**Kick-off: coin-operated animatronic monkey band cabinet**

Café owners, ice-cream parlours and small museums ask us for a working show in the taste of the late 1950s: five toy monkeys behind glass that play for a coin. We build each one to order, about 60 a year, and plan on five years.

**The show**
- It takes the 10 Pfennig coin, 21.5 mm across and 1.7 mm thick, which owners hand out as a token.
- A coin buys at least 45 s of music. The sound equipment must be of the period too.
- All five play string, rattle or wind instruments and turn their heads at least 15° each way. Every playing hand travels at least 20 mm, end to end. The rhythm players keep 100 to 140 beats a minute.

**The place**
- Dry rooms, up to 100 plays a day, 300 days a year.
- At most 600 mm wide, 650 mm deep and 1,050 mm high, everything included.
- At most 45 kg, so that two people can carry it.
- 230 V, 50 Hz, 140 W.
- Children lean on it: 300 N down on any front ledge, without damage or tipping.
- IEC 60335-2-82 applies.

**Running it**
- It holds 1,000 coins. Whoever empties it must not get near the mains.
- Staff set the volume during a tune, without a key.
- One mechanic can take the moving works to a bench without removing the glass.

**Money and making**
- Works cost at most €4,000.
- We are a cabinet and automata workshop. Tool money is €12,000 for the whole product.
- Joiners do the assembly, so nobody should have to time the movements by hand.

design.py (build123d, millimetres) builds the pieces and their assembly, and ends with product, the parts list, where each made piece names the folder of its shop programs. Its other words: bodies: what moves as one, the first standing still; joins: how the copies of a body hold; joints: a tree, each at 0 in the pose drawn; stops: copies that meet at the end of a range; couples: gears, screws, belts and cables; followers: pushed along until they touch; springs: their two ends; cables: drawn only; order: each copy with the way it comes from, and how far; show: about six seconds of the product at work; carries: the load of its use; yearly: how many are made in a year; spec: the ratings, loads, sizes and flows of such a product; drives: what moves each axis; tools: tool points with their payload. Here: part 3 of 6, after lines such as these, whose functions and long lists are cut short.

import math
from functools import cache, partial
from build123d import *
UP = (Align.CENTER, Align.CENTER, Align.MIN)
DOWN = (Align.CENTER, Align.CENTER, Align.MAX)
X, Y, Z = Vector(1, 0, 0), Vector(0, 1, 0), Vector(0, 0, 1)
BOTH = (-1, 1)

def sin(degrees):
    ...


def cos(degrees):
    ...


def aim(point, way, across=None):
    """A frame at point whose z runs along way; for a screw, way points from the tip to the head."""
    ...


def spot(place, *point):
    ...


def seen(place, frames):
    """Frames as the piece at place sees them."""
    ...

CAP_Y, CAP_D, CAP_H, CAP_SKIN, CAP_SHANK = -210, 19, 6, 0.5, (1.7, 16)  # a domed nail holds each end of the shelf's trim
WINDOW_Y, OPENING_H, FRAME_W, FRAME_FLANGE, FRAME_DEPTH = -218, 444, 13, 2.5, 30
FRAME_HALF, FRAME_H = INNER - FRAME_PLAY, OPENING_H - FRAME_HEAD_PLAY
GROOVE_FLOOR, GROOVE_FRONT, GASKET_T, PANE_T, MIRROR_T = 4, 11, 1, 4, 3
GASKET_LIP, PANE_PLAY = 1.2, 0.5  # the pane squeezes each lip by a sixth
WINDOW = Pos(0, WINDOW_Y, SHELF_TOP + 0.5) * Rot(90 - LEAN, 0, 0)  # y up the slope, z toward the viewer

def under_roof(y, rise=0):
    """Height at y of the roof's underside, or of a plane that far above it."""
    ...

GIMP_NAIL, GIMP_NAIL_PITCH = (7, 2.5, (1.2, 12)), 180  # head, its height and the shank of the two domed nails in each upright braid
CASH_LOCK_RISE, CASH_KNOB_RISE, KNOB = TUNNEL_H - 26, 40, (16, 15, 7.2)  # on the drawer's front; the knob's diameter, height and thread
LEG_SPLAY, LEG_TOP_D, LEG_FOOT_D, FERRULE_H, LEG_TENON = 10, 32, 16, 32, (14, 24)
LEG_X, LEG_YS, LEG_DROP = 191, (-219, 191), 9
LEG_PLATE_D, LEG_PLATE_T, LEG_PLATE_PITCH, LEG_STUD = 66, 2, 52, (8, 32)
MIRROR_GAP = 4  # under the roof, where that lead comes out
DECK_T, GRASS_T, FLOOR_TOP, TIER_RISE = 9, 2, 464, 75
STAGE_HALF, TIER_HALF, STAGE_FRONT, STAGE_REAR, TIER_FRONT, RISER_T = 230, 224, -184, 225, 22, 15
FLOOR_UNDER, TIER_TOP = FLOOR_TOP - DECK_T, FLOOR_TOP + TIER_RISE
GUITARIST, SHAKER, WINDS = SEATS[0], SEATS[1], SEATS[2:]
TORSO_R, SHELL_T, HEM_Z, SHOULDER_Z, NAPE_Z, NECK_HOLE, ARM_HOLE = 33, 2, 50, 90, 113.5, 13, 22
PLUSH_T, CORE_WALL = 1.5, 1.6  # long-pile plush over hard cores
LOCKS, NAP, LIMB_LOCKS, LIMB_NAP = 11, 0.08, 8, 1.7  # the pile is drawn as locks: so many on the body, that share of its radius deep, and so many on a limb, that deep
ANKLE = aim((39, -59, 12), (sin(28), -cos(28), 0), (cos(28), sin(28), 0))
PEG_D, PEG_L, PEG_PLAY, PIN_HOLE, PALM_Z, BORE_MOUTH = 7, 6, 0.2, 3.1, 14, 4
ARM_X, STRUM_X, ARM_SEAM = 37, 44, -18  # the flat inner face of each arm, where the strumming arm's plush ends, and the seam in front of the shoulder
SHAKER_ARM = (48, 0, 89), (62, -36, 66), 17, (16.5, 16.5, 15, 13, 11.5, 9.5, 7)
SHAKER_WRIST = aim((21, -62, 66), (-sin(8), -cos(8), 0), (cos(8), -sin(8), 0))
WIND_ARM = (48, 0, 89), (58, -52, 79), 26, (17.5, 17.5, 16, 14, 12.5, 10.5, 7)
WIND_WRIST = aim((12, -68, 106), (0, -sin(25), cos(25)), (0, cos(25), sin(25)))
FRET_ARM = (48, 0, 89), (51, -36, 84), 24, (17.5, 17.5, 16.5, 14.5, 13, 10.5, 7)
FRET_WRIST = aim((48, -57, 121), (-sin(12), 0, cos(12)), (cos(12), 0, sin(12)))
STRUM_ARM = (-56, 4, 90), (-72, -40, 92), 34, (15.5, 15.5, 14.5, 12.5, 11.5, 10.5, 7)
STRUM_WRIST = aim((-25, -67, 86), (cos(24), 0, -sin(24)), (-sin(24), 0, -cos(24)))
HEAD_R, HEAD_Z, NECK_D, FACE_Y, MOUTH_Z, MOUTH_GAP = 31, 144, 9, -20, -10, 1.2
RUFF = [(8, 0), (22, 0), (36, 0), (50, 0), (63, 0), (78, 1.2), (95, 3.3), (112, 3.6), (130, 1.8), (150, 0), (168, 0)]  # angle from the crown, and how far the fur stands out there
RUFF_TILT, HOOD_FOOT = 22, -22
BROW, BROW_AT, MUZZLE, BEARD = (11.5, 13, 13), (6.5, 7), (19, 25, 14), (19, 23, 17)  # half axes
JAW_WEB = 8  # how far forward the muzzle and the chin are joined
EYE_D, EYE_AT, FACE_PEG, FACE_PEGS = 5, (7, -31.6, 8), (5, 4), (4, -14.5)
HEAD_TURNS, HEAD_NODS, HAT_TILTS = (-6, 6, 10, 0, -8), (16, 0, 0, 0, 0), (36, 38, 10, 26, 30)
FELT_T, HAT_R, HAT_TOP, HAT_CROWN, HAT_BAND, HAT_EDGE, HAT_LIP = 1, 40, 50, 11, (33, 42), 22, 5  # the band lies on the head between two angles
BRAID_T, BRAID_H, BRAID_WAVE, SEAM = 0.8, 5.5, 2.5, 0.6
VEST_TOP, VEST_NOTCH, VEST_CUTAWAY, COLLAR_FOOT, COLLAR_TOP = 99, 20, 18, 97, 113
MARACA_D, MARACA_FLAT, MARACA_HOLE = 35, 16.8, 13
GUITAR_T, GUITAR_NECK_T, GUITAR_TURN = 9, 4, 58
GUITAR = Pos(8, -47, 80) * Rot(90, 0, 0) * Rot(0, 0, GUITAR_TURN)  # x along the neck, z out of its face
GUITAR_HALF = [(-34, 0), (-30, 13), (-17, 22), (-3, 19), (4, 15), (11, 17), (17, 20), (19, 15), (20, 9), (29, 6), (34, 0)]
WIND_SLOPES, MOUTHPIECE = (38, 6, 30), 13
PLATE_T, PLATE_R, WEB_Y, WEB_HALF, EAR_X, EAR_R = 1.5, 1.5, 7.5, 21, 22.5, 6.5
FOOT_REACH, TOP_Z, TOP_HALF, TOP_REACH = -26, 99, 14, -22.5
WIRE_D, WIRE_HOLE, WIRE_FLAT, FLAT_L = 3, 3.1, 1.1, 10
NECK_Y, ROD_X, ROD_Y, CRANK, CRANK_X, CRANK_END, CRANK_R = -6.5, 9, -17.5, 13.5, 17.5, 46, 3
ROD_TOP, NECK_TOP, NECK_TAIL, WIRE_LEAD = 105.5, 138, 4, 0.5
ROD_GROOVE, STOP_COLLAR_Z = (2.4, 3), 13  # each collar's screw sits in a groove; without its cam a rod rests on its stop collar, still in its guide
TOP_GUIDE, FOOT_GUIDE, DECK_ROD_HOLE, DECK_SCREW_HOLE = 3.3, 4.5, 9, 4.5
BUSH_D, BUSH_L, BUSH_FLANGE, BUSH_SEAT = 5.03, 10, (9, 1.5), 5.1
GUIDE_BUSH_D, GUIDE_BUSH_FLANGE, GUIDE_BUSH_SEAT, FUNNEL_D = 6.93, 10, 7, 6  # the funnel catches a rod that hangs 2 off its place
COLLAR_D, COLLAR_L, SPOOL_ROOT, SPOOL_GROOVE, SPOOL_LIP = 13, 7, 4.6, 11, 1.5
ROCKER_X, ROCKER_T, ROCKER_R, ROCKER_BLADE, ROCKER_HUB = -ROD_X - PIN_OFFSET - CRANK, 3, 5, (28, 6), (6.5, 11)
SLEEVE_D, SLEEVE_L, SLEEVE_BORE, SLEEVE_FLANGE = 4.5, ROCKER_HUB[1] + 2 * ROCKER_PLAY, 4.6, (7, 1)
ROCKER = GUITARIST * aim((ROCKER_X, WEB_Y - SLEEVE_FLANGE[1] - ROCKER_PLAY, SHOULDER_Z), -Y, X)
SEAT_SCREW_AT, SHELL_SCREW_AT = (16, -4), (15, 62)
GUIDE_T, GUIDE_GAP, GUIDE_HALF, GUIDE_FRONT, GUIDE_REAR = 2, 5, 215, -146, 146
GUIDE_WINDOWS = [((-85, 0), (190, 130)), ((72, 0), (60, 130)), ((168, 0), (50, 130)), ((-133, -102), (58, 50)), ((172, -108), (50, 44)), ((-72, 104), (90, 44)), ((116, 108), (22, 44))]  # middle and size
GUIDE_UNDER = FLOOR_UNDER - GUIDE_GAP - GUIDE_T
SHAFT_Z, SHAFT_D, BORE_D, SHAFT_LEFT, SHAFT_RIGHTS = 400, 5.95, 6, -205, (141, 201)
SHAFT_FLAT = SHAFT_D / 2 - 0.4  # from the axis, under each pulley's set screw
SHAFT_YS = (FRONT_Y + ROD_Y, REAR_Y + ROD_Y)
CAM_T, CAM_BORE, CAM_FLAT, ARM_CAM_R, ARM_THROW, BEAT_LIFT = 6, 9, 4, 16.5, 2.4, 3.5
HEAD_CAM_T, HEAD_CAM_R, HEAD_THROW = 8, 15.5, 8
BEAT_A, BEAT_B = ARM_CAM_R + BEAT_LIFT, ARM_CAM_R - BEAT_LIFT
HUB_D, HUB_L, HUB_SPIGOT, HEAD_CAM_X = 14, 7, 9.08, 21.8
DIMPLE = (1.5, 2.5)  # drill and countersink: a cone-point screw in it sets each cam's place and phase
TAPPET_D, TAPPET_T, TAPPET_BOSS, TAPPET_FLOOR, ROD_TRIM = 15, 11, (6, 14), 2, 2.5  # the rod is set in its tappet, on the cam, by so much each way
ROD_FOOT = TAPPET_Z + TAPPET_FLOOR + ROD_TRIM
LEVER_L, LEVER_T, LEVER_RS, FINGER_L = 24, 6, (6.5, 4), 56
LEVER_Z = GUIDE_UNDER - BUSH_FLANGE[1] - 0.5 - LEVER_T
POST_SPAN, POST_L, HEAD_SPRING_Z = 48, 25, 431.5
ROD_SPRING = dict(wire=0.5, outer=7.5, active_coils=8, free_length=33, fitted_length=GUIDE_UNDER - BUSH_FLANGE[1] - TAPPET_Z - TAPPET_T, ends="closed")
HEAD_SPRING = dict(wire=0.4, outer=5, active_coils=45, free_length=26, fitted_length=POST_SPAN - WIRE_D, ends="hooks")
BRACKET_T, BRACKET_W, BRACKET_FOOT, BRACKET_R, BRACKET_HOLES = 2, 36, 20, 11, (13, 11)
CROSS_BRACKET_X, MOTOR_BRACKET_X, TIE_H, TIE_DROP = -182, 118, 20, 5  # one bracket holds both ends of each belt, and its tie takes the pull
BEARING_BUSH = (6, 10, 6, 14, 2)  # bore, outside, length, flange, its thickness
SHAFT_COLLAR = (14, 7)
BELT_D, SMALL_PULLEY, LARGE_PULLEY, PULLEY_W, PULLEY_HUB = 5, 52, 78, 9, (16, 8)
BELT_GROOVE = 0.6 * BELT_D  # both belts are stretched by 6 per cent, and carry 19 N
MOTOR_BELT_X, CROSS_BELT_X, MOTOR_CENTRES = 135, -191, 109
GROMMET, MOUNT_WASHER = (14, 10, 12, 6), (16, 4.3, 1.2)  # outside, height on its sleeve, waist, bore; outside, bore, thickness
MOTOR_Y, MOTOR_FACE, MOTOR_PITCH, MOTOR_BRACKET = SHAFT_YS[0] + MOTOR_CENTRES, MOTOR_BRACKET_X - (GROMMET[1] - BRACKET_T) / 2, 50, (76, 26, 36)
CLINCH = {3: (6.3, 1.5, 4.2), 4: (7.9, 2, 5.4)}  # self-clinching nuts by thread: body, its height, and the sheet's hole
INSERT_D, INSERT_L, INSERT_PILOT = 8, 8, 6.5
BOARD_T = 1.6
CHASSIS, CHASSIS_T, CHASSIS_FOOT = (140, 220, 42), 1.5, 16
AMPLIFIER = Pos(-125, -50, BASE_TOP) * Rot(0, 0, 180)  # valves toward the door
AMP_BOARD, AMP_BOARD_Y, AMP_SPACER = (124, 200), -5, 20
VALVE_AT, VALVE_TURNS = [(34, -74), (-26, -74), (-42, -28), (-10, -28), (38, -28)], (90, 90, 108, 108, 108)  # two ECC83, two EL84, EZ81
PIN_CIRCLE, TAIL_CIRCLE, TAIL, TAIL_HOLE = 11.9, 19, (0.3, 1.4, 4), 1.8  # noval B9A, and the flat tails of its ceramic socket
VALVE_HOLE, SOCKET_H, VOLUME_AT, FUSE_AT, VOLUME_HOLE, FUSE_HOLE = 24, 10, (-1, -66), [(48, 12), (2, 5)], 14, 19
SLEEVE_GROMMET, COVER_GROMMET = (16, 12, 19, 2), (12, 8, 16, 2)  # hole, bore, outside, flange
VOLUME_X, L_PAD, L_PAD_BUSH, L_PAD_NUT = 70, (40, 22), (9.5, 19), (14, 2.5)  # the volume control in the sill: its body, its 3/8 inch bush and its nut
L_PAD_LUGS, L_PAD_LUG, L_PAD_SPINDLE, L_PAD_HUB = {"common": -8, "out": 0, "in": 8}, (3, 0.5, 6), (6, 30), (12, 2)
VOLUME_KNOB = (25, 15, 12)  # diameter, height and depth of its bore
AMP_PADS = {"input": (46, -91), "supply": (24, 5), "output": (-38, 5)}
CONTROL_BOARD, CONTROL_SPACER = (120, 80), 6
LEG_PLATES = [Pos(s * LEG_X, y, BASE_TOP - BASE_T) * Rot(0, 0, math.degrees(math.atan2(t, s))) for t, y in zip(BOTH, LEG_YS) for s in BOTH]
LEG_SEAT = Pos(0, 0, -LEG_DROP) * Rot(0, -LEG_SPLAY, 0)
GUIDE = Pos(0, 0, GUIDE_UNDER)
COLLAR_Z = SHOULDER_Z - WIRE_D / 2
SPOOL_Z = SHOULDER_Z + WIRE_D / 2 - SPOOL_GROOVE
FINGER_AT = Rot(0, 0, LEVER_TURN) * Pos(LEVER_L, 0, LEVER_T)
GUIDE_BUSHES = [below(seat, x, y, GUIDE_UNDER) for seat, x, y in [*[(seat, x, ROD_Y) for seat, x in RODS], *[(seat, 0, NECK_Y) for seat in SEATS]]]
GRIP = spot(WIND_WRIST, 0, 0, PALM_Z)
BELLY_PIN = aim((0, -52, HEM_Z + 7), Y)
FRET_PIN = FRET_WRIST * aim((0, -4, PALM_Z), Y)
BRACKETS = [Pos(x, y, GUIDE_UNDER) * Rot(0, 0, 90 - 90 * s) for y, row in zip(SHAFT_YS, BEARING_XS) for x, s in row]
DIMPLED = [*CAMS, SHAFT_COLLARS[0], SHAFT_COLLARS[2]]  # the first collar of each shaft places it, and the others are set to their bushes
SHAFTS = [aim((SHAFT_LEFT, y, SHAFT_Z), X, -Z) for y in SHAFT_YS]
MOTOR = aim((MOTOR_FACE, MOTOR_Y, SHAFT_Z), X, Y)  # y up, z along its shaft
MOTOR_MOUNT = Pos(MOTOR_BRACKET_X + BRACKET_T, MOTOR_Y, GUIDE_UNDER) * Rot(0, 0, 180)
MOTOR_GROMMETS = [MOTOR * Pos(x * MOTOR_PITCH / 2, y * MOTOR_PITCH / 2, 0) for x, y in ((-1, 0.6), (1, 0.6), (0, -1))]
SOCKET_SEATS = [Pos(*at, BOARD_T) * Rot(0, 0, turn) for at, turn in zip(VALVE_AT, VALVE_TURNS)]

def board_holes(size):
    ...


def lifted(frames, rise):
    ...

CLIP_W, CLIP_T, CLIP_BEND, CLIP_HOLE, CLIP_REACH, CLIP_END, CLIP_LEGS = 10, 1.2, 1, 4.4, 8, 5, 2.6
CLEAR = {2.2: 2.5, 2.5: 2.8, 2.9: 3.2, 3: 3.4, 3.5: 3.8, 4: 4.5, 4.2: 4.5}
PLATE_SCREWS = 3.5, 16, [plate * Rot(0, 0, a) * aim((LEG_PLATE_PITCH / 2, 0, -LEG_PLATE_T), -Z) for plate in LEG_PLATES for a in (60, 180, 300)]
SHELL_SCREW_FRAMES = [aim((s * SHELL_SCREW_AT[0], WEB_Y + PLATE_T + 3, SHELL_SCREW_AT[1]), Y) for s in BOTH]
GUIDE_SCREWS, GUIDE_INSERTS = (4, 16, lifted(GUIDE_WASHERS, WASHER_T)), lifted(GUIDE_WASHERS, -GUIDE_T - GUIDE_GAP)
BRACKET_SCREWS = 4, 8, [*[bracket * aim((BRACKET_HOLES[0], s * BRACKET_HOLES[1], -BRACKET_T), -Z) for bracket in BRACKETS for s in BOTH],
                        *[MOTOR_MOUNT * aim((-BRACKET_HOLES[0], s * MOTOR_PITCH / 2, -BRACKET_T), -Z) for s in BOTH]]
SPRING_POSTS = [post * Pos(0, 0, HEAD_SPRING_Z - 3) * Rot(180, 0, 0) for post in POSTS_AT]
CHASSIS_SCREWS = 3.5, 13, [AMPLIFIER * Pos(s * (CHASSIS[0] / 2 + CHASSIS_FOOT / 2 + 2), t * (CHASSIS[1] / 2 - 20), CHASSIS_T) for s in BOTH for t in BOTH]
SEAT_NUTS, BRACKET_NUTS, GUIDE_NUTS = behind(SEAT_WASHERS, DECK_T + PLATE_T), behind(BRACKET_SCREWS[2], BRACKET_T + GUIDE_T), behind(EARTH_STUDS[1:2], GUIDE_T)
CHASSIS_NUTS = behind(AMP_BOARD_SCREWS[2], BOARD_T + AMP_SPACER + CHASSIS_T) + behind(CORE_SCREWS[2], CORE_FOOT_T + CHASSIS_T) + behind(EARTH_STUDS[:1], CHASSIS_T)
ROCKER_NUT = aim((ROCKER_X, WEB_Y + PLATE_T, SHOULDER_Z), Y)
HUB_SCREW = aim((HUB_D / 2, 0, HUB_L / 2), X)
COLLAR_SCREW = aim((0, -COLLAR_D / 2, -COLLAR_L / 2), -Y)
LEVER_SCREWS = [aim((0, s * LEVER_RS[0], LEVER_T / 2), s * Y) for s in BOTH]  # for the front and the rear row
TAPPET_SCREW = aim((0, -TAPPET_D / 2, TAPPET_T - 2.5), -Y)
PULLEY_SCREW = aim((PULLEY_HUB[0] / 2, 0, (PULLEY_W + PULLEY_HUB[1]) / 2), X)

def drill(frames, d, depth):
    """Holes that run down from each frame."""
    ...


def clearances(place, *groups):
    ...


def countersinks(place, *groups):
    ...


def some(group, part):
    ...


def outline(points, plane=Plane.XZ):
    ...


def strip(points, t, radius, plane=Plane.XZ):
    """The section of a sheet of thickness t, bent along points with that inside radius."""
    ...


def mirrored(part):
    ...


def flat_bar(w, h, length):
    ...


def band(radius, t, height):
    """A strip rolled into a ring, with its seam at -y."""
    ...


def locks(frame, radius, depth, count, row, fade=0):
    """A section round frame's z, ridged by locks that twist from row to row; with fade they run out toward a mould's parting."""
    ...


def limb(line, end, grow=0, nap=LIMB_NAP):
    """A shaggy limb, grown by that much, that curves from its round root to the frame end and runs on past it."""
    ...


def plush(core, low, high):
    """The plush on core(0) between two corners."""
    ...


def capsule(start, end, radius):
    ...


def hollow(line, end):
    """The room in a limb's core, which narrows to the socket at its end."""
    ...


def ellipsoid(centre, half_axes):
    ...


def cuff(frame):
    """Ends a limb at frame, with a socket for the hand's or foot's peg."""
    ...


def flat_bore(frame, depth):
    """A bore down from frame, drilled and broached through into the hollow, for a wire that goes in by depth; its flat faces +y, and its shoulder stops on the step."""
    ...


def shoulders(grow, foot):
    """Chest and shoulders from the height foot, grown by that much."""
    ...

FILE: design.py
def arm_core(line, wrist, s, stock):
    """The hollow core of an arm on side s, flat toward the body, with solid stock that deep at the shoulder."""
    with BuildPart() as room:
        add(hollow(line, wrist))
        with Locations((0, ARM_SEAM - 2, SHOULDER_Z)):
            Box(2 * ARM_X + 4, 80, 120, align=(Align.CENTER, Align.MIN, Align.CENTER), mode=Mode.SUBTRACT)
        with Locations(aim((s * ARM_X, line[0][1], SHOULDER_Z), s * X)):
            Cylinder(6, stock, align=UP, mode=Mode.SUBTRACT)
    with BuildPart() as arm:
        add(limb(line, wrist))
        with Locations((0, ARM_SEAM, SHOULDER_Z)):
            Box(2 * ARM_X, 80, 120, align=(Align.CENTER, Align.MIN, Align.CENTER), mode=Mode.SUBTRACT)
        add(room.part, mode=Mode.SUBTRACT)
        cuff(wrist)
        drill([aim((s * ARM_X, -10, SHOULDER_Z - 5), -s * X)], 5, 12)  # lets the powder out
    return arm.part


ARM_BORE = aim((EAR_X + BUSH_L + 0.3, 0, SHOULDER_Z), -X, -Y), CRANK_END - EAR_X - BUSH_L - 0.3


def pivoted_arm(line, wrist):
    with BuildPart() as arm:
        add(arm_core(line, wrist, 1, CRANK_END + 1 - ARM_X))
        with Locations(ARM_BORE[0]):
            Cylinder(3.5, ARM_X + 1 - ARM_BORE[0].position.X, align=DOWN)  # runs against the bush
        flat_bore(*ARM_BORE)
    return arm.part


@cache
def make_left_shaker_arm():
    return pivoted_arm(SHAKER_ARM, SHAKER_WRIST)


def make_right_shaker_arm():
    return mirrored(make_left_shaker_arm())


@cache
def make_left_wind_arm():
    return pivoted_arm(WIND_ARM, WIND_WRIST)


def make_right_wind_arm():
    return mirrored(make_left_wind_arm())


def make_fret_arm():
    return pivoted_arm(FRET_ARM, FRET_WRIST)


def make_strum_arm():
    with BuildPart() as arm:
        add(arm_core(STRUM_ARM, STRUM_WRIST, -1, 20))
        with Locations(GUITARIST.inverse() * ROCKER * Pos(0, 0, ROCKER_T / 2)):
            Box(ROCKER_BLADE[0], ROCKER_BLADE[1] + 0.2, ROCKER_T + 0.2, align=(Align.MAX, Align.CENTER, Align.CENTER), mode=Mode.SUBTRACT)
    return arm.part


def shoulder_plush(line, wrist, xs=(ARM_X, 100)):
    return plush(partial(limb, line, wrist), (xs[0], ARM_SEAM, 0), (xs[1], 100, 200))


def arm_plush(line, wrist, x=100, y=-100, z=200):
    """The sleeve from the shoulder's seam to the wrist, where x, y or z ends it."""
    return plush(partial(limb, line, wrist), (-100, y, 0), (x, ARM_SEAM, z))


@cache
def make_left_shaker_shoulder():
    return shoulder_plush(SHAKER_ARM, SHAKER_WRIST)


def make_right_shaker_shoulder():
    return mirrored(make_left_shaker_shoulder())


@cache
def make_left_shaker_sleeve():
    return arm_plush(SHAKER_ARM, SHAKER_WRIST, y=SHAKER_WRIST.position.Y)


def make_right_shaker_sleeve():
    return mirrored(make_left_shaker_sleeve())


@cache
def make_left_wind_shoulder():
    return shoulder_plush(WIND_ARM, WIND_WRIST)


def make_right_wind_shoulder():
    return mirrored(make_left_wind_shoulder())


@cache
def make_left_wind_sleeve():
    return arm_plush(WIND_ARM, WIND_WRIST, z=WIND_WRIST.position.Z + 1)


def make_right_wind_sleeve():
    return mirrored(make_left_wind_sleeve())


def make_fret_shoulder():
    return shoulder_plush(FRET_ARM, FRET_WRIST)


def make_fret_sleeve():
    return arm_plush(FRET_ARM, FRET_WRIST, z=FRET_WRIST.position.Z)


def make_strum_shoulder():
    return shoulder_plush(STRUM_ARM, STRUM_WRIST, (-100, -STRUM_X))


def make_strum_sleeve():
    return arm_plush(STRUM_ARM, STRUM_WRIST, x=STRUM_WRIST.position.X)


@cache
def make_left_hand():
    """Fingers along z, palm toward +y."""
    with BuildPart() as hand:
        add(ellipsoid((0, 0, PALM_Z - 1), (10.5, 4.5, 11)))
        Cone(6, 3.5, 9, align=UP)
        for x, reach in ((-7.2, 28), (-2.4, 32), (2.4, 33), (7.2, 30)):
            add(capsule((0.95 * x, 0, 17), (1.15 * x, 2, reach), 2.15))
        add(capsule((6, 0.5, 10), (15, 2, 19), 2.4))
        with Locations(aim((0, 5, PALM_Z), Y)):
            Cylinder(3.5, 4, align=DOWN)  # the pad that an instrument lies on
        Cylinder(PEG_D / 2, PEG_L, align=DOWN)
        drill([aim((0, 5, PALM_Z), Y)], PIN_HOLE, 12)
    return hand.part


def make_right_hand():
    return mirrored(make_left_hand())


@cache
def make_left_foot():
    """Toes along z, y up."""
    sole = GRASS_T - ANKLE.position.Z
    with BuildPart() as foot:
        add(capsule((0, 1, -2), (0, -6, 11), 7))
        add(ellipsoid((0, sole + 2, 15), (10.5, 6, 12)))
        for x, reach in ((-4.8, 31), (0, 32), (4.8, 30), (8.8, 26)):
            add(capsule((0.9 * x, sole + 2.6, 19), (1.15 * x, sole + 1.9, reach), 2.1))
        add(capsule((-6, sole + 3, 12), (-15, sole + 2.2, 20), 2.7))
        split(bisect_by=Plane.XY)
        split(bisect_by=Plane.ZX.offset(sole))
        Cylinder(PEG_D / 2, PEG_L, align=DOWN)
    return foot.part


def make_right_foot():
    return mirrored(make_left_foot())


NECK_BORE = aim((0, 0, TOP_Z + PLATE_T - HEAD_Z), -Z, -X), NECK_TOP - TOP_Z - PLATE_T


def pate(grow):
    """The skull, round under the hat and shaggy in its ruff, grown by that much."""
    rows = [(HEAD_R - PLUSH_T + grow * (1 + out / 30) + out, a, out) for a, out in RUFF]
    return Solid.make_loft([locks(Rot(-RUFF_TILT, 0, 0) * Pos(0, 0, r * cos(a)), r * sin(a), 0.7 * out, LOCKS, row) for row, (r, a, out) in enumerate(rows)])


def head(nod):
    tilt, chin = Rot(-nod, 0, 0), NAPE_Z + 1.5 - HEAD_Z
    with BuildPart() as room:
        Sphere(HEAD_R - PLUSH_T - SHELL_T, rotation=(0, 90, 0))
        split(bisect_by=Plane(tilt * aim((0, FACE_Y + SHELL_T, 0), Y)))
        split(bisect_by=Plane.XY.offset(chin + SHELL_T))
        drill([Pos(0, 0, NECK_TOP + 1 - HEAD_Z)], NECK_D, HEAD_R)  # leaves the neck's boss standing
        with Locations(*[tilt * aim((0, FACE_Y - 0.5, z), Y) for z in FACE_PEGS]):
            Cylinder((FACE_PEG[0] + PEG_PLAY) / 2, FACE_PEG[1] + 1, align=UP)
        with Locations(*[tilt * aim((s * 10, FACE_Y - 0.5, -5), Y) for s in BOTH]):
            Cylinder(3.5, FACE_PEG[1], align=UP)  # let the powder out
        with BuildSketch(Plane(tilt * aim((0, FACE_Y, 0), -Y, X))):
            with Locations(*[(s * BROW_AT[0], BROW_AT[1]) for s in BOTH]):
                Ellipse(BROW[0] + 0.3, BROW[2] + 0.3)
            with Locations((0, MOUTH_Z)):
                Ellipse(BEARD[0] + 0.5, BEARD[2] + 1.2)
        extrude(amount=HEAD_R)  # the face's recess
    with BuildPart() as skull:
        add(tilt * pate(0))
        split(bisect_by=Plane.XY.offset(chin))
        with Locations(NECK_BORE[0]):
            Cylinder(NECK_D / 2, chin + 2 - NECK_BORE[0].position.Z, align=DOWN)
        flat_bore(*NECK_BORE)
        add(room.part, mode=Mode.SUBTRACT)
    return skull.part


def make_head():
    return head(0)


def make_raised_head():
    return head(HEAD_NODS[0])


def make_head_plush():
    return plush(pate, (-100, FACE_Y, HOOD_FOOT), (100, 100, 100))


def chin(grow):
    return ellipsoid((0, FACE_Y, MOUTH_Z), [half - PLUSH_T + grow for half in BEARD])


def make_face_mask():
    with BuildPart() as jaw:
        add(chin(0))
        split(bisect_by=Plane.XY.offset(MOUTH_Z - MOUTH_GAP / 2), keep=Keep.BOTTOM)
        with Locations((0, FACE_Y, MOUTH_Z)):
            Cylinder(JAW_WEB, 2 * MOUTH_GAP)
    with BuildPart() as face:
        add(ellipsoid((0, FACE_Y, MOUTH_Z), MUZZLE))
        for s in BOTH:
            add(ellipsoid((s * BROW_AT[0], FACE_Y, BROW_AT[1]), BROW))
            add(capsule((s * 3, -31.6, 12.4), (s * 11, -30.4, 12), 1.7))  # brow ridge
        split(bisect_by=Plane.XY.offset(MOUTH_Z + MOUTH_GAP / 2))
        add(jaw.part)
        split(bisect_by=Plane.XZ.offset(-FACE_Y))
        for s in BOTH:
            with Locations((s * EYE_AT[0], *EYE_AT[1:])):
                Sphere(EYE_D / 2 + 0.05, mode=Mode.SUBTRACT)
            drill([aim((s * EYE_AT[0], EYE_AT[1] - 5, EYE_AT[2]), -Y)], EYE_D + 0.2, 5)
            drill([aim((s * 2.4, -41, 2), (0, -1, 1))], 2.2, 5)  # nostril
        with Locations(*[aim((0, FACE_Y, z), Y) for z in FACE_PEGS]):
            Cylinder(FACE_PEG[0] / 2, FACE_PEG[1], align=UP)
    return face.part


def make_beard():
    return plush(chin, (-100, -100, -100), (100, FACE_Y, MOUTH_Z - MOUTH_GAP / 2))


def hat_block(grow=0.0):
    """The half section of the block that the hat is formed on, grown by that much."""
    (r1, z1), (r2, z2) = [(HEAD_R * sin(a), HEAD_R * cos(a)) for a in HAT_BAND]
    with BuildSketch(Plane.XZ) as block:
        with BuildLine():
            Polyline((-r1, z1), (-HAT_CROWN, HAT_TOP), (HAT_CROWN, HAT_TOP), (r1, z1))
            Polyline((r2, z2), (HAT_R, HAT_EDGE), (HAT_R, 0), (-HAT_R, 0), (-HAT_R, HAT_EDGE), (-r2, z2))
            RadiusArc((r1, z1), (r2, z2), HEAD_R)
            RadiusArc((-r2, z2), (-r1, z1), HEAD_R)
        make_face()
        fillet([v for v in block.vertices() if abs(v.Y - HAT_TOP) < 0.01], 4)
        fillet([v for v in block.vertices() if abs(v.Y - HAT_EDGE) < 0.01], 1.5)
        if grow:
            offset(amount=grow)
        split(bisect_by=Plane.YZ)
    return block.sketch


def make_hat():
    with BuildPart() as hat:
        revolve(hat_block(FELT_T), Axis.Z)
        revolve(hat_block(), Axis.Z, mode=Mode.SUBTRACT)
        split(bisect_by=Plane.XY.offset(HAT_EDGE - HAT_LIP))
    return hat.part


def braid(radius):
    """Rickrack, sewn round an edge."""
    waves = round(2 * math.pi * radius / 8)
    half = math.pi * radius / waves - 0.3
    with BuildPart() as ring:
        add(band(radius, BRAID_T, BRAID_H))
        for shift, z, rise in ((0, 0, BRAID_WAVE), (0.5, BRAID_H, -BRAID_WAVE)):
            notch = outline([(-half, z), (0, z + rise), (half, z), (0, z - rise)], Plane.XZ.offset(radius))
            extrude([(Rot(0, 0, 360 * (k + shift) / waves) * notch).face() for k in range(waves)], amount=2, both=True, mode=Mode.SUBTRACT)
    return ring.part


def make_hat_braid():
    return braid(HAT_R + FELT_T)


def make_collar_braid():
    return braid(TORSO_R + 2 * FELT_T)


def make_front_braid():
    steps = [(BRAID_WAVE * (k % 2 - 0.5), 4 * k) for k in range(8)]
    with BuildPart() as trim:
        extrude(outline([(x - 1.5, y) for x, y in steps] + [(x + 1.5, y) for x, y in steps[::-1]], Plane.XY), amount=BRAID_T, dir=Z)
    return trim.part

def make_vest():
    with BuildPart() as vest:
        with Locations((0, 0, HEM_Z)):
            add(band(TORSO_R, FELT_T, VEST_TOP - HEM_Z))
        with BuildSketch(Plane.YZ):
            with Locations((0, SHOULDER_Z + VEST_NOTCH / 2)):
                SlotCenterToCenter(VEST_NOTCH, VEST_NOTCH, rotation=90)
        extrude(amount=2 * TORSO_R, both=True, mode=Mode.SUBTRACT)
        for s in BOTH:  # the fronts are cut away to the hem
            cut = outline([(-s * 10, HEM_Z + VEST_CUTAWAY), (-s * 10, HEM_Z - 1), (s * 10, HEM_Z - 1)], Plane.XZ.offset(TORSO_R))
            extrude(Rot(0, 0, s * 16) * cut, amount=6, both=True, mode=Mode.SUBTRACT)
    return vest.part


def make_vest_collar():
    with BuildPart() as collar:
        revolve(shoulders(2 * FELT_T, COLLAR_FOOT), Axis.Z)
        revolve(shoulders(FELT_T, COLLAR_FOOT), Axis.Z, mode=Mode.SUBTRACT)
        split(bisect_by=Plane.XY.offset(COLLAR_TOP - 1.5), keep=Keep.BOTTOM)
    return collar.part


def make_maraca():
    with BuildPart() as ball:
        Sphere(MARACA_D / 2)
        split(bisect_by=Plane.XY.offset(MARACA_FLAT), keep=Keep.BOTTOM)
        split(bisect_by=Plane.XY.offset(-MARACA_FLAT))
        drill([Pos(0, 0, MARACA_FLAT)], PIN_HOLE, MARACA_HOLE)
    return ball.part


def make_guitar_body():
    with BuildPart() as body:
        with BuildSketch():
            with BuildLine():
                Spline(*GUITAR_HALF, *[(x, -y) for x, y in GUITAR_HALF[-2:0:-1]], periodic=True)
            make_face()
            with Locations((-1, 3)):
                Circle(6, mode=Mode.SUBTRACT)
            with Locations((-19, -12), (-17, 14)):
                SlotOverall(12, 3, mode=Mode.SUBTRACT)
        extrude(amount=GUITAR_T)
        drill(seen(GUITAR, [BELLY_PIN * Rot(180, 0, 0) * Pos(0, 0, GUITAR_T)]), PIN_HOLE, 3 * GUITAR_T)
    return body.part


def make_guitar_neck():
    with BuildPart() as neck:
        with BuildSketch():
            Polygon((12, -5.5), (78, -4.5), (81, -7), (93, -7), (93, 7), (81, 7), (78, 4.5), (12, 5.5), align=None)
        extrude(amount=-GUITAR_NECK_T)
        drill(seen(GUITAR, [FRET_PIN * Rot(180, 0, 0)]), PIN_HOLE, 3 * GUITAR_T)
    return neck.part


def horn(profile, bell):
    """A pipe along z with its mouthpiece behind the hands' pin; profile is its outside from there, bell the hollow of its end."""
    with BuildPart() as pipe:
        with BuildSketch(Plane.XZ):
            with BuildLine():
                Polyline((0, bell[0][1]), (0, -MOUTHPIECE), *profile[:-2])
                Spline(*profile[-3:])
                Polyline(profile[-1], *bell[::-1], (0, bell[0][1]))
            make_face()
        revolve(axis=Axis.Z)
        with Locations(aim((0, 0, 0), X)):
            Cylinder(3.4, 2 * (GRIP.X - 5))
        drill([aim((GRIP.X, 0, 0), X)], PIN_HOLE, 2 * GRIP.X)
    return pipe.part


def make_trumpet():
    with BuildPart() as trumpet:
        add(horn([(3.5, -MOUTHPIECE), (3.5, -10), (2, -8), (2.6, 42), (4.6, 58), (10, 68)], [(1.5, 54), (3.8, 61), (8.4, 68)]))
        with BuildLine(Plane.YZ) as path:
            FilletPolyline((0, 8), (-12, 8), (-12, 44), (0, 44), radius=7)
        with BuildSketch(Plane.XZ.shift_origin((0, 0, 8))):
            Circle(1.7)
        sweep(path=path.line)
        with Locations(*[aim((0, -12, z), Y) for z in (20, 26, 32)]):
            Cylinder(1.9, 18, align=UP)  # valves
            with Locations((0, 0, 18)):
                Cylinder(2.5, 1.5, align=UP)
    return trumpet.part


def make_clarinet():
    with BuildPart() as clarinet:
        add(horn([(1.5, -MOUTHPIECE), (3.2, -7), (3.2, 42), (4.4, 52), (7.5, 59)], [(1.5, 48), (3, 53), (5.9, 59)]))
        with Locations(*[(0, 0, z) for z in (8, 24, 40)]):
            Cylinder(3.8, 1.6)  # ferrules
        with Locations(*[aim((0, 2, z), Y) for z in (13, 19, 29, 35)]):
            Cylinder(1.5, 2.4, align=UP)  # keys
    return clarinet.part


PIN_LS = {"palm": 20, "grip": 32, "stay": 24}


def wire(length):
    with BuildPart() as rod:
        Cylinder(WIRE_D / 2, length, align=UP)
    return rod.part


def make_palm_pin():
    return wire(PIN_LS["palm"])


def make_grip_pin():
    return wire(PIN_LS["grip"])


def make_guitar_stay():
    return wire(PIN_LS["stay"])


# ================================================================ mechanism, all of it
def skeleton(ears):
    t, web = PLATE_T, WEB_Y + PLATE_T / 2
    with BuildPart() as plate:
        extrude(strip([(FOOT_REACH, t / 2), (web, t / 2), (web, TOP_Z + t / 2), (TOP_REACH, TOP_Z + t / 2)], t, PLATE_R, Plane.YZ), amount=WEB_HALF, both=True)
        with Locations(*[(s * (TOP_HALF + 10), 0, SHOULDER_Z + EAR_R + 10) for s in BOTH]):
            Box(20, 60, 20, mode=Mode.SUBTRACT)
        for s in ears:
            x = s * (EAR_X + t / 2)
            extrude(strip([(s * TOP_HALF, web), (x, web), (x, -EAR_R)], t, PLATE_R, Plane.XY.offset(SHOULDER_Z)), amount=EAR_R, both=True)
            drill([aim((x + t, 0, SHOULDER_Z), X)], BUSH_SEAT, 2 * t)
        if -1 not in ears:  # a flat lug carries the rocker
            with BuildSketch(Plane.XZ.offset(-WEB_Y)):
                with Locations((ROCKER_X + 5, SHOULDER_Z)):
                    SlotCenterToCenter(10, 2 * ROCKER_R)
            extrude(amount=-t)
            drill([ROCKER_NUT], CLINCH[3][2], t)
        guides = [(0, NECK_Y), (-ROD_X, ROD_Y), (ROD_X, ROD_Y)]
        drill([Pos(x, y, TOP_Z + t) for x, y in guides], TOP_GUIDE, t)
        drill([Pos(x, y, t) for x, y in guides], FOOT_GUIDE, t)
        drill([Pos(s * SEAT_SCREW_AT[0], SEAT_SCREW_AT[1], t) for s in BOTH], CLINCH[3][2], t)
        drill(SHELL_SCREW_FRAMES, 3.4, 6)
    return plate.part


def make_body_plate():
    return skeleton(BOTH)


def make_guitarist_plate():
    return skeleton((1,))


def flanged_bush(d, flange):
    with BuildPart() as bush:
        Cylinder(d / 2, BUSH_L, align=UP)
        chamfer(bush.edges().sort_by(Axis.Z)[-1], 0.3)
        Cylinder(flange / 2, BUSH_FLANGE[1], align=DOWN)
        Hole(WIRE_HOLE / 2)
    return bush.part


def make_pivot_bush():
    return flanged_bush(BUSH_D, BUSH_FLANGE[0])


def make_guide_bush():
    with BuildPart() as bush:
        add(flanged_bush(GUIDE_BUSH_D, GUIDE_BUSH_FLANGE))
        with Locations((0, 0, BUSH_L)):
            CounterSinkHole(WIRE_HOLE / 2, FUNNEL_D / 2, counter_sink_angle=90)
    return bush.part


def flat(frame):
    """The flat on a wire that ends at frame, toward its +y."""
    with Locations(frame * Pos(0, WIRE_FLAT, 0)):
        Box(WIRE_D, 1, FLAT_L, align=(Align.CENTER, Align.MIN, Align.MAX), mode=Mode.SUBTRACT)


CRANK_LINE = [(CRANK_END, 0), (CRANK_X, 0), (CRANK_X, -CRANK), (ROD_X - 4, -CRANK)]


@cache
def make_left_crank():
    with BuildPart() as crank:
        with BuildLine() as path:
            FilletPolyline(*CRANK_LINE, radius=CRANK_R)
        with BuildSketch(Plane.YZ.offset(CRANK_END)):
            Circle(WIRE_D / 2)
        sweep(path=path.line)
        flat(aim((CRANK_END, 0, 0), X, Y))
    return crank.part


def make_right_crank():
    return mirrored(make_left_crank())


def flatted_wire(length):
    with BuildPart() as rod:
        add(wire(length))
        flat(Pos(0, 0, length))
    return rod.part


STUB_L = CRANK_END - EAR_X + BUSH_FLANGE[1]
NECK_ROD_LS = [top + NECK_TOP - LEVER_Z + NECK_TAIL for top in (FLOOR_TOP, TIER_TOP)]
PUSH_ROD_LS = [top + ROD_TOP - ROD_FOOT for top in (FLOOR_TOP, TIER_TOP)]
ROD_GROOVES = [[length - ROD_TOP + z - COLLAR_L / 2 for z in collars]  # the front rods take a collar or the guitarist's spool
               for length, collars in zip(PUSH_ROD_LS, ((STOP_COLLAR_Z, SPOOL_Z, COLLAR_Z), (STOP_COLLAR_Z, COLLAR_Z)))]


def make_shoulder_stub():
    return flatted_wire(STUB_L)


def neck_rod(row):
    """A flat at each end: the head's, and the lever's, which faces the row's edge of the stage."""
    with BuildPart() as rod:
        add(pin(WIRE_D, NECK_ROD_LS[row], WIRE_LEAD))
        flat(Pos(0, 0, NECK_ROD_LS[row]))
        flat(aim((0, 0, 0), -Z, -X * BOTH[row]))
    return rod.part


def make_front_neck_rod():
    return neck_rod(0)


def make_rear_neck_rod():
    return neck_rod(1)


def grooved_rod(row):
    root, wide = ROD_GROOVE
    with BuildPart() as rod:
        add(pin(WIRE_D, PUSH_ROD_LS[row], WIRE_LEAD))
        with Locations(*[(0, 0, z - wide / 2) for z in ROD_GROOVES[row]]):
            add(ring(2 * WIRE_D, root, wide), mode=Mode.SUBTRACT)
    return rod.part


def make_front_push_rod():
    return grooved_rod(0)


def make_rear_push_rod():
    return grooved_rod(1)


def make_finger():
    return wire(FINGER_L)


def make_rod_collar():
    """Lifts the crank's pin, which the arm's weight keeps on it."""
    with BuildPart() as collar:
        Cylinder(COLLAR_D / 2, COLLAR_L, align=DOWN)
        Hole(WIRE_HOLE / 2)
        drill([COLLAR_SCREW], 3, COLLAR_D)  # M3
    return collar.part


def make_strum_spool():
    """Its lip draws the rocker's pin down, against the weight of the guitarist's arm."""
    with BuildPart() as spool:
        add(make_rod_collar())
        Cylinder(SPOOL_ROOT / 2, SPOOL_GROOVE, align=UP)
        with Locations((0, 0, SPOOL_GROOVE)):
            Cylinder(COLLAR_D / 2, SPOOL_LIP, align=UP)
        Hole(WIRE_HOLE / 2)
    return spool.part


def make_rocker():
    with BuildPart() as rocker:
        with BuildSketch():
            Circle(ROCKER_R)
            SlotCenterPoint((CRANK / 2, 0), (CRANK, 0), 7)
            Rectangle(*ROCKER_BLADE, align=(Align.MAX, Align.CENTER))
        extrude(amount=ROCKER_T)
        drill([Pos(0, 0, ROCKER_T)], ROCKER_HUB[0] + 0.1, ROCKER_T)  # hub and pin are soldered in
        drill([Pos(CRANK, 0, ROCKER_T)], WIRE_HOLE, ROCKER_T)
    return rocker.part


def make_rocker_hub():
    """Long enough that the weight of the arm, far in front, doesn't cock it on its sleeve."""
    with BuildPart() as hub:
        Cylinder(ROCKER_HUB[0] / 2, ROCKER_HUB[1], align=UP)
        Hole(SLEEVE_BORE / 2)
    return hub.part


def make_rocker_sleeve():
    with BuildPart() as sleeve_:
        Cylinder(SLEEVE_D / 2, SLEEVE_L, align=UP)
        Cylinder(SLEEVE_FLANGE[0] / 2, SLEEVE_FLANGE[1], align=DOWN)  # bridges the clinch nut's hole
        Hole(WIRE_HOLE / 2)
    return sleeve_.part


def make_tappet():
    with BuildPart() as tappet:
        Cylinder(TAPPET_D / 2, TAPPET_T, align=UP)
        Cylinder(TAPPET_BOSS[0] / 2, TAPPET_BOSS[1], align=UP)  # centres the spring
        chamfer(tappet.edges().sort_by(Axis.Z)[-1], 0.5)
        drill([Pos(0, 0, TAPPET_BOSS[1])], WIRE_HOLE, TAPPET_BOSS[1] - TAPPET_FLOOR)
        drill([TAPPET_SCREW], 3, TAPPET_D)  # M3
    return tappet.part


def make_head_lever():
    with BuildPart() as lever:
        with BuildSketch():
            Circle(LEVER_RS[0])
            with Locations((FINGER_AT.position.X, FINGER_AT.position.Y)):
                Circle(LEVER_RS[1])
            make_hull()
        extrude(amount=LEVER_T)
        drill([Pos(0, 0, LEVER_T)], WIRE_HOLE, LEVER_T)
        drill([FINGER_AT], 3.05, LEVER_T)  # the finger is set in with retaining compound
        drill([LEVER_SCREWS[0] * Pos(0, 0, 1)], 3, 2 * LEVER_RS[0] + 2)  # M3
    return lever.part


def cam_bore(t):
    """A flat on the hub's spigot turns the cam's nose to the set screw."""
    with BuildSketch() as bore:
        Circle(CAM_BORE / 2)
        split(bisect_by=Plane.YZ.offset(-CAM_FLAT))
    extrude(bore.sketch, amount=-t, mode=Mode.SUBTRACT)


def eccentric(radius, throw, t):
    with BuildPart() as cam:
        with Locations((throw, 0, 0)):
            Cylinder(radius, t, align=DOWN)
        cam_bore(t)
    return cam.part


def make_head_cam():
    return eccentric(HEAD_CAM_R, HEAD_THROW, HEAD_CAM_T)


def make_arm_cam():
    return eccentric(ARM_CAM_R, ARM_THROW, CAM_T)


def make_beat_cam():
    with BuildPart() as cam:
        with BuildSketch():
            Ellipse(BEAT_A, BEAT_B)
        extrude(amount=-CAM_T)
        cam_bore(CAM_T)
    return cam.part


def make_cam_hub():
    with BuildPart() as hub:
        Cylinder(HUB_D / 2, HUB_L, align=UP)
        Cylinder(HUB_SPIGOT / 2, CAM_T, align=DOWN)  # knurled
        chamfer(hub.edges().sort_by(Axis.Z)[0], 0.5)
        with Locations((-CAM_FLAT, 0, 0)):
            Box(2, HUB_SPIGOT, CAM_T, align=(Align.MAX, Align.CENTER, Align.MAX), mode=Mode.SUBTRACT)
        Hole(BORE_D / 2)
        drill([HUB_SCREW], 3, HUB_D / 2)  # M3
    return hub.part


def make_shaft_collar():
    with BuildPart() as collar:
        Cylinder(SHAFT_COLLAR[0] / 2, SHAFT_COLLAR[1], align=UP)
        Hole(BORE_D / 2)
        drill([HUB_SCREW], 3, HUB_D / 2)  # M3
    return collar.part


def flatted_shaft(length, flats):
    """A shaft with a flat toward +x, from each of these heights."""
    with BuildPart() as shaft:
        Cylinder(SHAFT_D / 2, length, align=UP)
        chamfer(shaft.edges().filter_by(GeomType.CIRCLE), 0.3)
        with Locations(*[(SHAFT_FLAT, 0, z) for z in flats]):
            Box(1, SHAFT_D, FLAT_L, align=(Align.MIN, Align.CENTER, Align.MIN), mode=Mode.SUBTRACT)
    return shaft.part


SHAFT_LS = [right - SHAFT_LEFT for right in SHAFT_RIGHTS]
SHAFT_FLATS = [(0, MOTOR_BELT_X - PULLEY_W / 2 - PULLEY_HUB[1] - SHAFT_LEFT), (0,)]


def dimples(row):
    return seen(SHAFTS[row], [hub * HUB_SCREW * Pos(0, 0, (SHAFT_D - HUB_D) / 2) for hub in DIMPLED if abs(hub.position.Y - SHAFT_YS[row]) < 1])


def dimpled_shaft(row):
    with BuildPart() as shaft:
        add(flatted_shaft(SHAFT_LS[row], SHAFT_FLATS[row]))
        with Locations(*dimples(row)):
            CounterSinkHole(DIMPLE[0] / 2, DIMPLE[1] / 2, DIMPLE[0], 90)
    return shaft.part


def make_front_camshaft():
    return dimpled_shaft(0)


def make_rear_camshaft():
    return dimpled_shaft(1)


def pulley(pitch):
    floor = (pitch - BELT_D) / 2
    with BuildPart() as wheel:
        Cylinder(pitch / 2 + 1.5, PULLEY_W)
        Cylinder(PULLEY_HUB[0] / 2, PULLEY_W / 2 + PULLEY_HUB[1], align=UP)
        with BuildSketch(Plane.XZ):
            with Locations((floor + BELT_GROOVE + 2, 0)):
                SlotCenterToCenter(4, 2 * BELT_GROOVE)
        revolve(axis=Axis.Z, mode=Mode.SUBTRACT)
        Hole(BORE_D / 2)
        drill([PULLEY_SCREW], 3, PULLEY_HUB[0] / 2)  # M3
    return wheel.part


def make_small_pulley():
    return pulley(SMALL_PULLEY)


def make_shaft_pulley():
    return pulley(LARGE_PULLEY)


def make_guide_plate():
    with BuildPart() as plate:
        with BuildSketch():
            with Locations((0, GUIDE_FRONT)):
                RectangleRounded(2 * GUIDE_HALF, GUIDE_REAR - GUIDE_FRONT, 8, align=(Align.CENTER, Align.MIN))
            for at, size in GUIDE_WINDOWS:
                with Locations(at):
                    RectangleRounded(*size, 10, mode=Mode.SUBTRACT)
        extrude(amount=GUIDE_T)
        drill(seen(GUIDE, lifted(GUIDE_BUSHES, GUIDE_T)), GUIDE_BUSH_SEAT, GUIDE_T)
        drill(seen(GUIDE, BRACKET_NUTS), CLINCH[4][2], GUIDE_T)
        drill(seen(GUIDE, GUIDE_NUTS), CLINCH[3][2], GUIDE_T)
        drill(seen(GUIDE, SEAT_NUTS), 10, TIER_TOP + PLATE_T - GUIDE_UNDER)  # a driver reaches the figures' screws
        drill(seen(GUIDE, SPRING_POSTS), CLEAR[3], POST_L)
        clearances(GUIDE, GUIDE_SCREWS)
    return plate.part


@cache
def make_bearing_bracket():
    t, drop = BRACKET_T, GUIDE_UNDER - SHAFT_Z
    with BuildPart() as bracket:
        extrude(strip([(BRACKET_FOOT, -t / 2), (t / 2, -t / 2), (t / 2, -drop - BRACKET_R)], t, t), amount=BRACKET_W / 2, both=True)
        with BuildSketch(Plane.YZ) as shape:
            Rectangle(BRACKET_W, 14, align=(Align.CENTER, Align.MAX))
            Polygon((-BRACKET_W / 2, -14), (-BRACKET_R, -drop), (BRACKET_R, -drop), (BRACKET_W / 2, -14), align=None)
            with Locations((0, -drop)):
                Circle(BRACKET_R)
        extrude(amount=BRACKET_FOOT, mode=Mode.INTERSECT)
        drill([aim((t, 0, -drop), X)], BEARING_BUSH[1], t)  # H7 for the sintered bush
        clearances(BRACKETS[0], some(BRACKET_SCREWS, slice(2)))
    return bracket.part


def tie(start, end):
    """A bar in the plane of a bracket's web, between two places along y."""
    return outline([(start, -TIE_DROP), (start, -TIE_DROP - TIE_H), (end, -TIE_DROP - TIE_H), (end, -TIE_DROP)], Plane.YZ)


def make_cross_bracket():
    """Both camshafts' left bearings on one blank, so that the cross belt's pull doesn't go through the guide plate."""
    arm, half = make_bearing_bracket(), (SHAFT_YS[1] - SHAFT_YS[0]) / 2
    with BuildPart() as bracket:
        with Locations((0, -half, 0), (0, half, 0)):
            add(arm)
        extrude(tie(-half, half), amount=BRACKET_T, dir=X)
    return bracket.part


def make_motor_bracket():
    """The motor and the front camshaft's right bearing on one blank, which takes the motor belt's pull."""
    (width, foot, skirt), t, arm = MOTOR_BRACKET, BRACKET_T, make_bearing_bracket()
    with BuildPart() as bracket:
        extrude(strip([(t - foot, -t / 2), (t / 2, -t / 2), (t / 2, SHAFT_Z - GUIDE_UNDER - skirt)], t, t), amount=width / 2, both=True)
        with Locations(*seen(MOTOR_MOUNT, BRACKETS[2:3])):
            add(arm)
        extrude(tie(0, MOTOR_CENTRES), amount=t, dir=X)
        drill(seen(MOTOR_MOUNT, [g * Pos(0, 0, GROMMET[1]) for g in MOTOR_GROMMETS]), GROMMET[2], GROMMET[1])
        drill(seen(MOTOR_MOUNT, [MOTOR * Pos(0, 0, GROMMET[1])]), 18, GROMMET[1])
        clearances(MOTOR_MOUNT, some(BRACKET_SCREWS, slice(12, 14)))
    return bracket.part


def coil(spring):
    with BuildPart() as tube:
        Cylinder(spring["outer"] / 2, spring["fitted_length"], align=UP)
        Hole(spring["outer"] / 2 - spring["wire"])
    return tube.part


def make_rod_spring():
    return coil(ROD_SPRING)


def make_head_spring():
    return coil(HEAD_SPRING)


# ================================================================ electrics, all of it
CHASSIS_GROMMETS = [AMPLIFIER * Pos(x, AMP_BOARD_Y + y, CHASSIS[2]) for x, y in (AMP_PADS["output"], AMP_PADS["supply"])]


def make_amplifier_chassis():
    (w, d, h), t = CHASSIS, CHASSIS_T
    x = (w - t) / 2
    with BuildPart() as chassis:
        extrude(strip([(-w / 2 - CHASSIS_FOOT, t / 2), (-x, t / 2), (-x, h - t / 2), (x, h - t / 2), (x, t / 2), (w / 2 + CHASSIS_FOOT, t / 2)], t, t), amount=d / 2, both=True)
        drill([Pos(x, AMP_BOARD_Y + y, h) for x, y in VALVE_AT], VALVE_HOLE, t)
        drill([Pos(VOLUME_AT[0], AMP_BOARD_Y + VOLUME_AT[1], h)], VOLUME_HOLE, t)  # the gain is preset from above, on the bench
        drill([Pos(x, AMP_BOARD_Y + y, h) for x, y in FUSE_AT], FUSE_HOLE, t)  # the fuses are changed from above
        drill(seen(AMPLIFIER, CHASSIS_GROMMETS), SLEEVE_GROMMET[0], t)
        drill(seen(AMPLIFIER, CHASSIS_NUTS), CLINCH[3][2], t)
        clearances(AMPLIFIER, CHASSIS_SCREWS)
    return chassis.part


def bare_board(size):
    with BuildPart() as board:
        Box(*size, BOARD_T, align=UP)
        with Locations(*board_holes(size)):
            Hole(1.6)
    return board.part


def noval(circle):
    """The places of pins 1 to 9."""
    return [Rot(0, 0, 36 * k) * Pos(circle / 2, 0, 0) for k in range(1, 10)]


def make_amplifier_board():
    with BuildPart() as board:
        add(bare_board(AMP_BOARD))
        drill([seat * tail for seat in SOCKET_SEATS for tail in noval(TAIL_CIRCLE)], TAIL_HOLE, BOARD_T)
    return board.part


def make_control_board():
    return bare_board(CONTROL_BOARD)


# ================================================================ bought parts
def cross_recess(z, d):
    with Locations((0, 0, z)):
        for turn in (0, 90):
            Box(0.9 * d, 0.2 * d, 0.4 * d, rotation=(0, 0, turn), align=DOWN, mode=Mode.SUBTRACT)


@cache
def wood_screw(d, length):
    with BuildPart() as screw:
        revolve(outline([(0, 0), (d, 0), (d / 2, -d / 2), (d / 2, 1.2 * d - length), (0.1, -length), (0, -length)]), Axis.Z)
        cross_recess(0, d)
    return screw.part


@cache
def pan_screw(d, length, point):
    r, high = {3: 2.8, 4: 4}.get(d, 0.95 * d), 0.8 * d
    tip = [(d / 2, 0.8 * d - length), (0.3, -length)] if point else [(d / 2, 0.12 * d - length), (0.38 * d, -length)]
    with BuildPart() as screw:
        revolve(outline([(0, high), (0.6 * r, high), (r, high / 2), (r, 0), (d / 2, 0), *tip, (0, -length)]), Axis.Z)
        cross_recess(high, d)
    return screw.part


def wood(group):
    return [frame * wood_screw(*group[:2]) for frame in group[2]]


def tapping(group):
    return [frame * pan_screw(*group[:2], True) for frame in group[2]]


def machine(group):
    return [frame * pan_screw(*group[:2], False) for frame in group[2]]


@cache
def set_screw(length, point=0.35):
    with BuildPart() as screw:
        Cylinder(1.5, length, align=DOWN)
        chamfer(screw.edges().sort_by(Axis.Z)[0], point)
        with BuildSketch():
            RegularPolygon(0.75, 6, major_radius=False)
        extrude(amount=-1.9, mode=Mode.SUBTRACT)
    return screw.part


def gripping(mouth, radius, d, length):
    """An M3 set screw whose tip bears on a shaft of diameter d, in a hole that opens at that radius."""
    return mouth * Pos(0, 0, d / 2 + length - radius) * set_screw(length)


CONE_SCREW_L, CONE_TIP = 5, 0.75


def dimple_screw(hub):
    return hub * HUB_SCREW * Pos(0, 0, CONE_SCREW_L + (SHAFT_D - DIMPLE[1] + CONE_TIP - HUB_D) / 2) * set_screw(CONE_SCREW_L, (3 - CONE_TIP) / 2)


@cache
def nut(d, flats, high):
    with BuildPart() as hexagon:
        with BuildSketch():
            RegularPolygon(flats / 2, 6, major_radius=False)
            Circle(d / 2, mode=Mode.SUBTRACT)
        extrude(amount=high)
    return hexagon.part


@cache
def ring(outside, bore, length):
    with BuildPart() as tube:
        Cylinder(outside / 2, length, align=UP)
        Hole(bore / 2)
    return tube.part


@cache
def clinch_nut(d):
    body, high, shank = CLINCH[d]
    with BuildPart() as fixing:
        Cylinder(body / 2, high, align=UP)
        Cylinder(shank / 2, 0.9, align=DOWN)
        Hole(d / 2)
    return fixing.part


def make_wood_insert():
    with BuildPart() as insert:
        Cylinder(INSERT_D / 2, INSERT_L, align=DOWN)
        Hole(2)  # M4
        Box(2 * INSERT_D, 1.2, 4, mode=Mode.SUBTRACT)
    return insert.part


@cache
def p_clip(size):
    """The cable runs along y, and the screw lies toward +x."""
    loop, bend = (size + CLIP_T) / 2, CLIP_BEND + CLIP_T / 2  # to the middle of the band
    eye, upper, end = size / 2 + CLIP_T, CLIP_LEGS - CLIP_T / 2, size / 2 + CLIP_REACH + CLIP_END
    fall = math.degrees(math.asin((eye - upper - bend) / (loop + bend)))
    with BuildPart() as clip:
        with BuildLine(Plane.XZ) as path:
            Line((end, CLIP_T / 2), (0, CLIP_T / 2))
            CenterArc((0, eye), loop, -90, -270 - fall)
            CenterArc(((loop + bend) * cos(fall), upper + bend), bend, 180 - fall, 90 + fall)
            Line(((loop + bend) * cos(fall), upper), (end, upper))
        with BuildSketch(Plane(origin=(end, 0, CLIP_T / 2), x_dir=Y, z_dir=-X)):
            Rectangle(CLIP_W, CLIP_T)
        sweep(path=path.line)
        drill([Pos(size / 2 + CLIP_REACH, 0, CLIP_LEGS + 1)], CLIP_HOLE, CLIP_LEGS + 2)
        fillet(clip.edges().filter_by(Axis.Z).group_by(Axis.X)[-1], 0.4 * CLIP_W)
    return clip.part


def pin(d, length, lead):
    with BuildPart() as rod:
        Cylinder(d / 2, length, align=UP)
        chamfer(rod.edges().filter_by(GeomType.CIRCLE), lead)
    return rod.part


def make_eye():
    with BuildPart() as eye:
        Sphere(EYE_D / 2)
    return eye.part


def domed_nail(d, high, shank):
    (wire, length), dome = shank, (d**2 / 4 + high**2) / (2 * high)
    with BuildPart() as nail:
        with Locations((0, 0, high - dome)):
            Sphere(dome)
            Sphere(dome - CAP_SKIN, mode=Mode.SUBTRACT)
        split(bisect_by=Plane.XY)
        revolve(outline([(0, high - CAP_SKIN / 2), (wire / 2, high - CAP_SKIN / 2), (wire / 2, 2 * wire - length), (0.1, -length), (0, -length)]), Axis.Z)
    return nail.part


def make_trim_cap():
    return domed_nail(CAP_D, CAP_H, CAP_SHANK)


def make_gimp_nail():
    return domed_nail(*GIMP_NAIL)


def make_knob():
    d, high, deep = KNOB
    with BuildPart() as ball:
        with Locations((0, 0, high - d / 2)):
            Sphere(d / 2)
        split(bisect_by=Plane.XY)
        Cylinder(2, deep + 1, align=UP, mode=Mode.SUBTRACT)  # M4
    return ball.part


def make_pane():
    edge = GROOVE_FLOOR + GASKET_T + PANE_PLAY
    return flat_bar(2 * (FRAME_HALF - edge), FRAME_H - 2 * edge, PANE_T)


def make_side_mirror():
    front = [spot(WINDOW, 0, v, -FRAME_DEPTH - 1) for v in (12, OPENING_H - MIRROR_GAP)]
    corners = [(front[0].Y, front[0].Z), (STAGE_REAR, front[0].Z), (STAGE_REAR, under_roof(STAGE_REAR, -MIRROR_GAP)), (front[1].Y, front[1].Z)]
    with BuildPart() as glass:
        extrude(outline([(y, z - FLOOR_TOP) for y, z in corners], Plane.YZ), amount=MIRROR_T / 2, both=True)
    return glass.part


def make_leg_plate():
    with BuildPart() as plate:
        Cylinder(LEG_TOP_D / 2 + 3, 2 * LEG_DROP, align=DOWN)
        split(bisect_by=Plane(LEG_SEAT))
        Cylinder(LEG_PLATE_D / 2, LEG_PLATE_T, align=DOWN)
        drill([LEG_SEAT * Rot(180, 0, 0)], 8, 2 * LEG_DROP)  # M8
        countersinks(LEG_PLATES[0], some(PLATE_SCREWS, slice(3)))
    return plate.part


def make_leg_stud():
    out, sunk = LEG_STUD
    with BuildPart() as stud:
        revolve(outline([(0, out), (3.3, out), (4, out - 0.7), (4, 6 - sunk), (0.5, -sunk), (0, -sunk)]), Axis.Z)
    return stud.part


def make_bearing_bush():
    bore, outside, length, flange, t = BEARING_BUSH
    with BuildPart() as bush:
        Cylinder(outside / 2, length - t, align=DOWN)
        Cylinder(flange / 2, t, align=UP)
        Hole(bore / 2)
        rims = bush.edges().filter_by(GeomType.CIRCLE).group_by(Axis.Z)
        chamfer(rims[0] + rims[-1], 0.3)
    return bush.part


def belt(d1, d2, centres):
    a, r1, r2 = math.asin((d1 - d2) / 2 / centres), d1 / 2, d2 / 2
    top1, top2 = (r1 * math.sin(a), r1 * math.cos(a)), (centres + r2 * math.sin(a), r2 * math.cos(a))
    with BuildPart() as cord:
        with BuildLine() as middle:
            Line(top1, top2)
            ThreePointArc(top2, (centres + r2, 0), (top2[0], -top2[1]))
            Line((top2[0], -top2[1]), (top1[0], -top1[1]))
            ThreePointArc((top1[0], -top1[1]), (-r1, 0), top1)
        with BuildSketch(Plane(origin=(*top1, 0), z_dir=(math.cos(a), -math.sin(a), 0))):
            Circle(BELT_D / 2)
        sweep(path=middle.wire())
    return cord.part


def make_grommet():
    outside, high, waist, bore = GROMMET
    with BuildPart() as grommet:
        Cylinder(outside / 2, high, align=UP)
        fillet(grommet.edges().filter_by(GeomType.CIRCLE), 1)
        Hole(bore / 2)
        with Locations((0, 0, (high - BRACKET_T) / 2)):
            add(ring(outside + 1, waist, BRACKET_T), mode=Mode.SUBTRACT)
    return grommet.part


def sleeve_grommet(size, panel):
    hole, bore, outside, flange = size
    with BuildPart() as grommet:
        with Locations((0, 0, flange / 2), (0, 0, -panel - flange / 2)):
            Cylinder(outside / 2, flange)
        fillet(grommet.edges().filter_by(GeomType.CIRCLE), 0.7)
        Cylinder(hole / 2, panel, align=DOWN)
        Hole(bore / 2)
    return grommet.part


def make_volume_control():
    (d, deep), (bush, long) = L_PAD, L_PAD_BUSH
    with BuildPart() as control:
        Cylinder(d / 2, deep, align=DOWN)
        fillet(control.edges().sort_by(Axis.Z)[0], 2)
        Cylinder(bush / 2, long, align=UP)
        drill([Pos(0, 0, long)], L_PAD_SPINDLE[0] + 0.1, long + L_PAD_HUB[1])
        drill([Pos(0, 0, -L_PAD_HUB[1] + 0.1)], L_PAD_HUB[0] + 0.2, L_PAD_HUB[1] + 0.2)
        with Locations(*[(x, d / 4, -deep) for x in L_PAD_LUGS.values()]):
            Box(*L_PAD_LUG, align=DOWN)
    return control.part


def make_volume_spindle():
    (d, long), (hub, thick) = L_PAD_SPINDLE, L_PAD_HUB
    with BuildPart() as spindle:
        with Locations((0, 0, -thick)):
            Cylinder(d / 2, long + thick, align=UP)
            Cylinder(hub / 2, thick, align=DOWN)  # the wiper's hub keeps it in
        chamfer(spindle.edges().sort_by(Axis.Z)[-1], 0.5)
    return spindle.part


def make_volume_knob():
    d, high, deep = VOLUME_KNOB
    with BuildPart() as knob:
        Cylinder(d / 2, high, align=UP)
        fillet(knob.edges().sort_by(Axis.Z)[-1], 2)
        with PolarLocations(d / 2 + 1, 12):
            Cylinder(2, high, align=UP, mode=Mode.SUBTRACT)  # finger flutes
        Cylinder(L_PAD_SPINDLE[0] / 2, deep, align=UP, mode=Mode.SUBTRACT)  # pushed on the splined spindle
        Cylinder(L_PAD_BUSH[0] / 2 + 0.5, 2, align=UP, mode=Mode.SUBTRACT)
    return knob.part

def make_gear_motor():
    with BuildPart() as motor:
        with BuildSketch():
            RectangleRounded(68, 66, 8)
        extrude(amount=-22)  # gearbox
        with Locations((0, -6, -26)):
            Box(61, 60, 30, align=DOWN)  # laminations
        with Locations((0, 6, -22)):
            Cylinder(13, 44, align=DOWN)  # rotor and its bearing caps
        with Locations((0, 6, -66)):
            Cylinder(20, 6, align=DOWN)  # fan
        with Locations((0, -28, -41)):
            Box(32, 28, 46)  # coil
        drill([Pos()], BORE_D, 16)
        drill(seen(MOTOR, MOTOR_GROMMETS), 4, 8)  # M4
    return motor.part


def make_motor_shaft():
    length = 51
    return flatted_shaft(length, [length - FLAT_L])
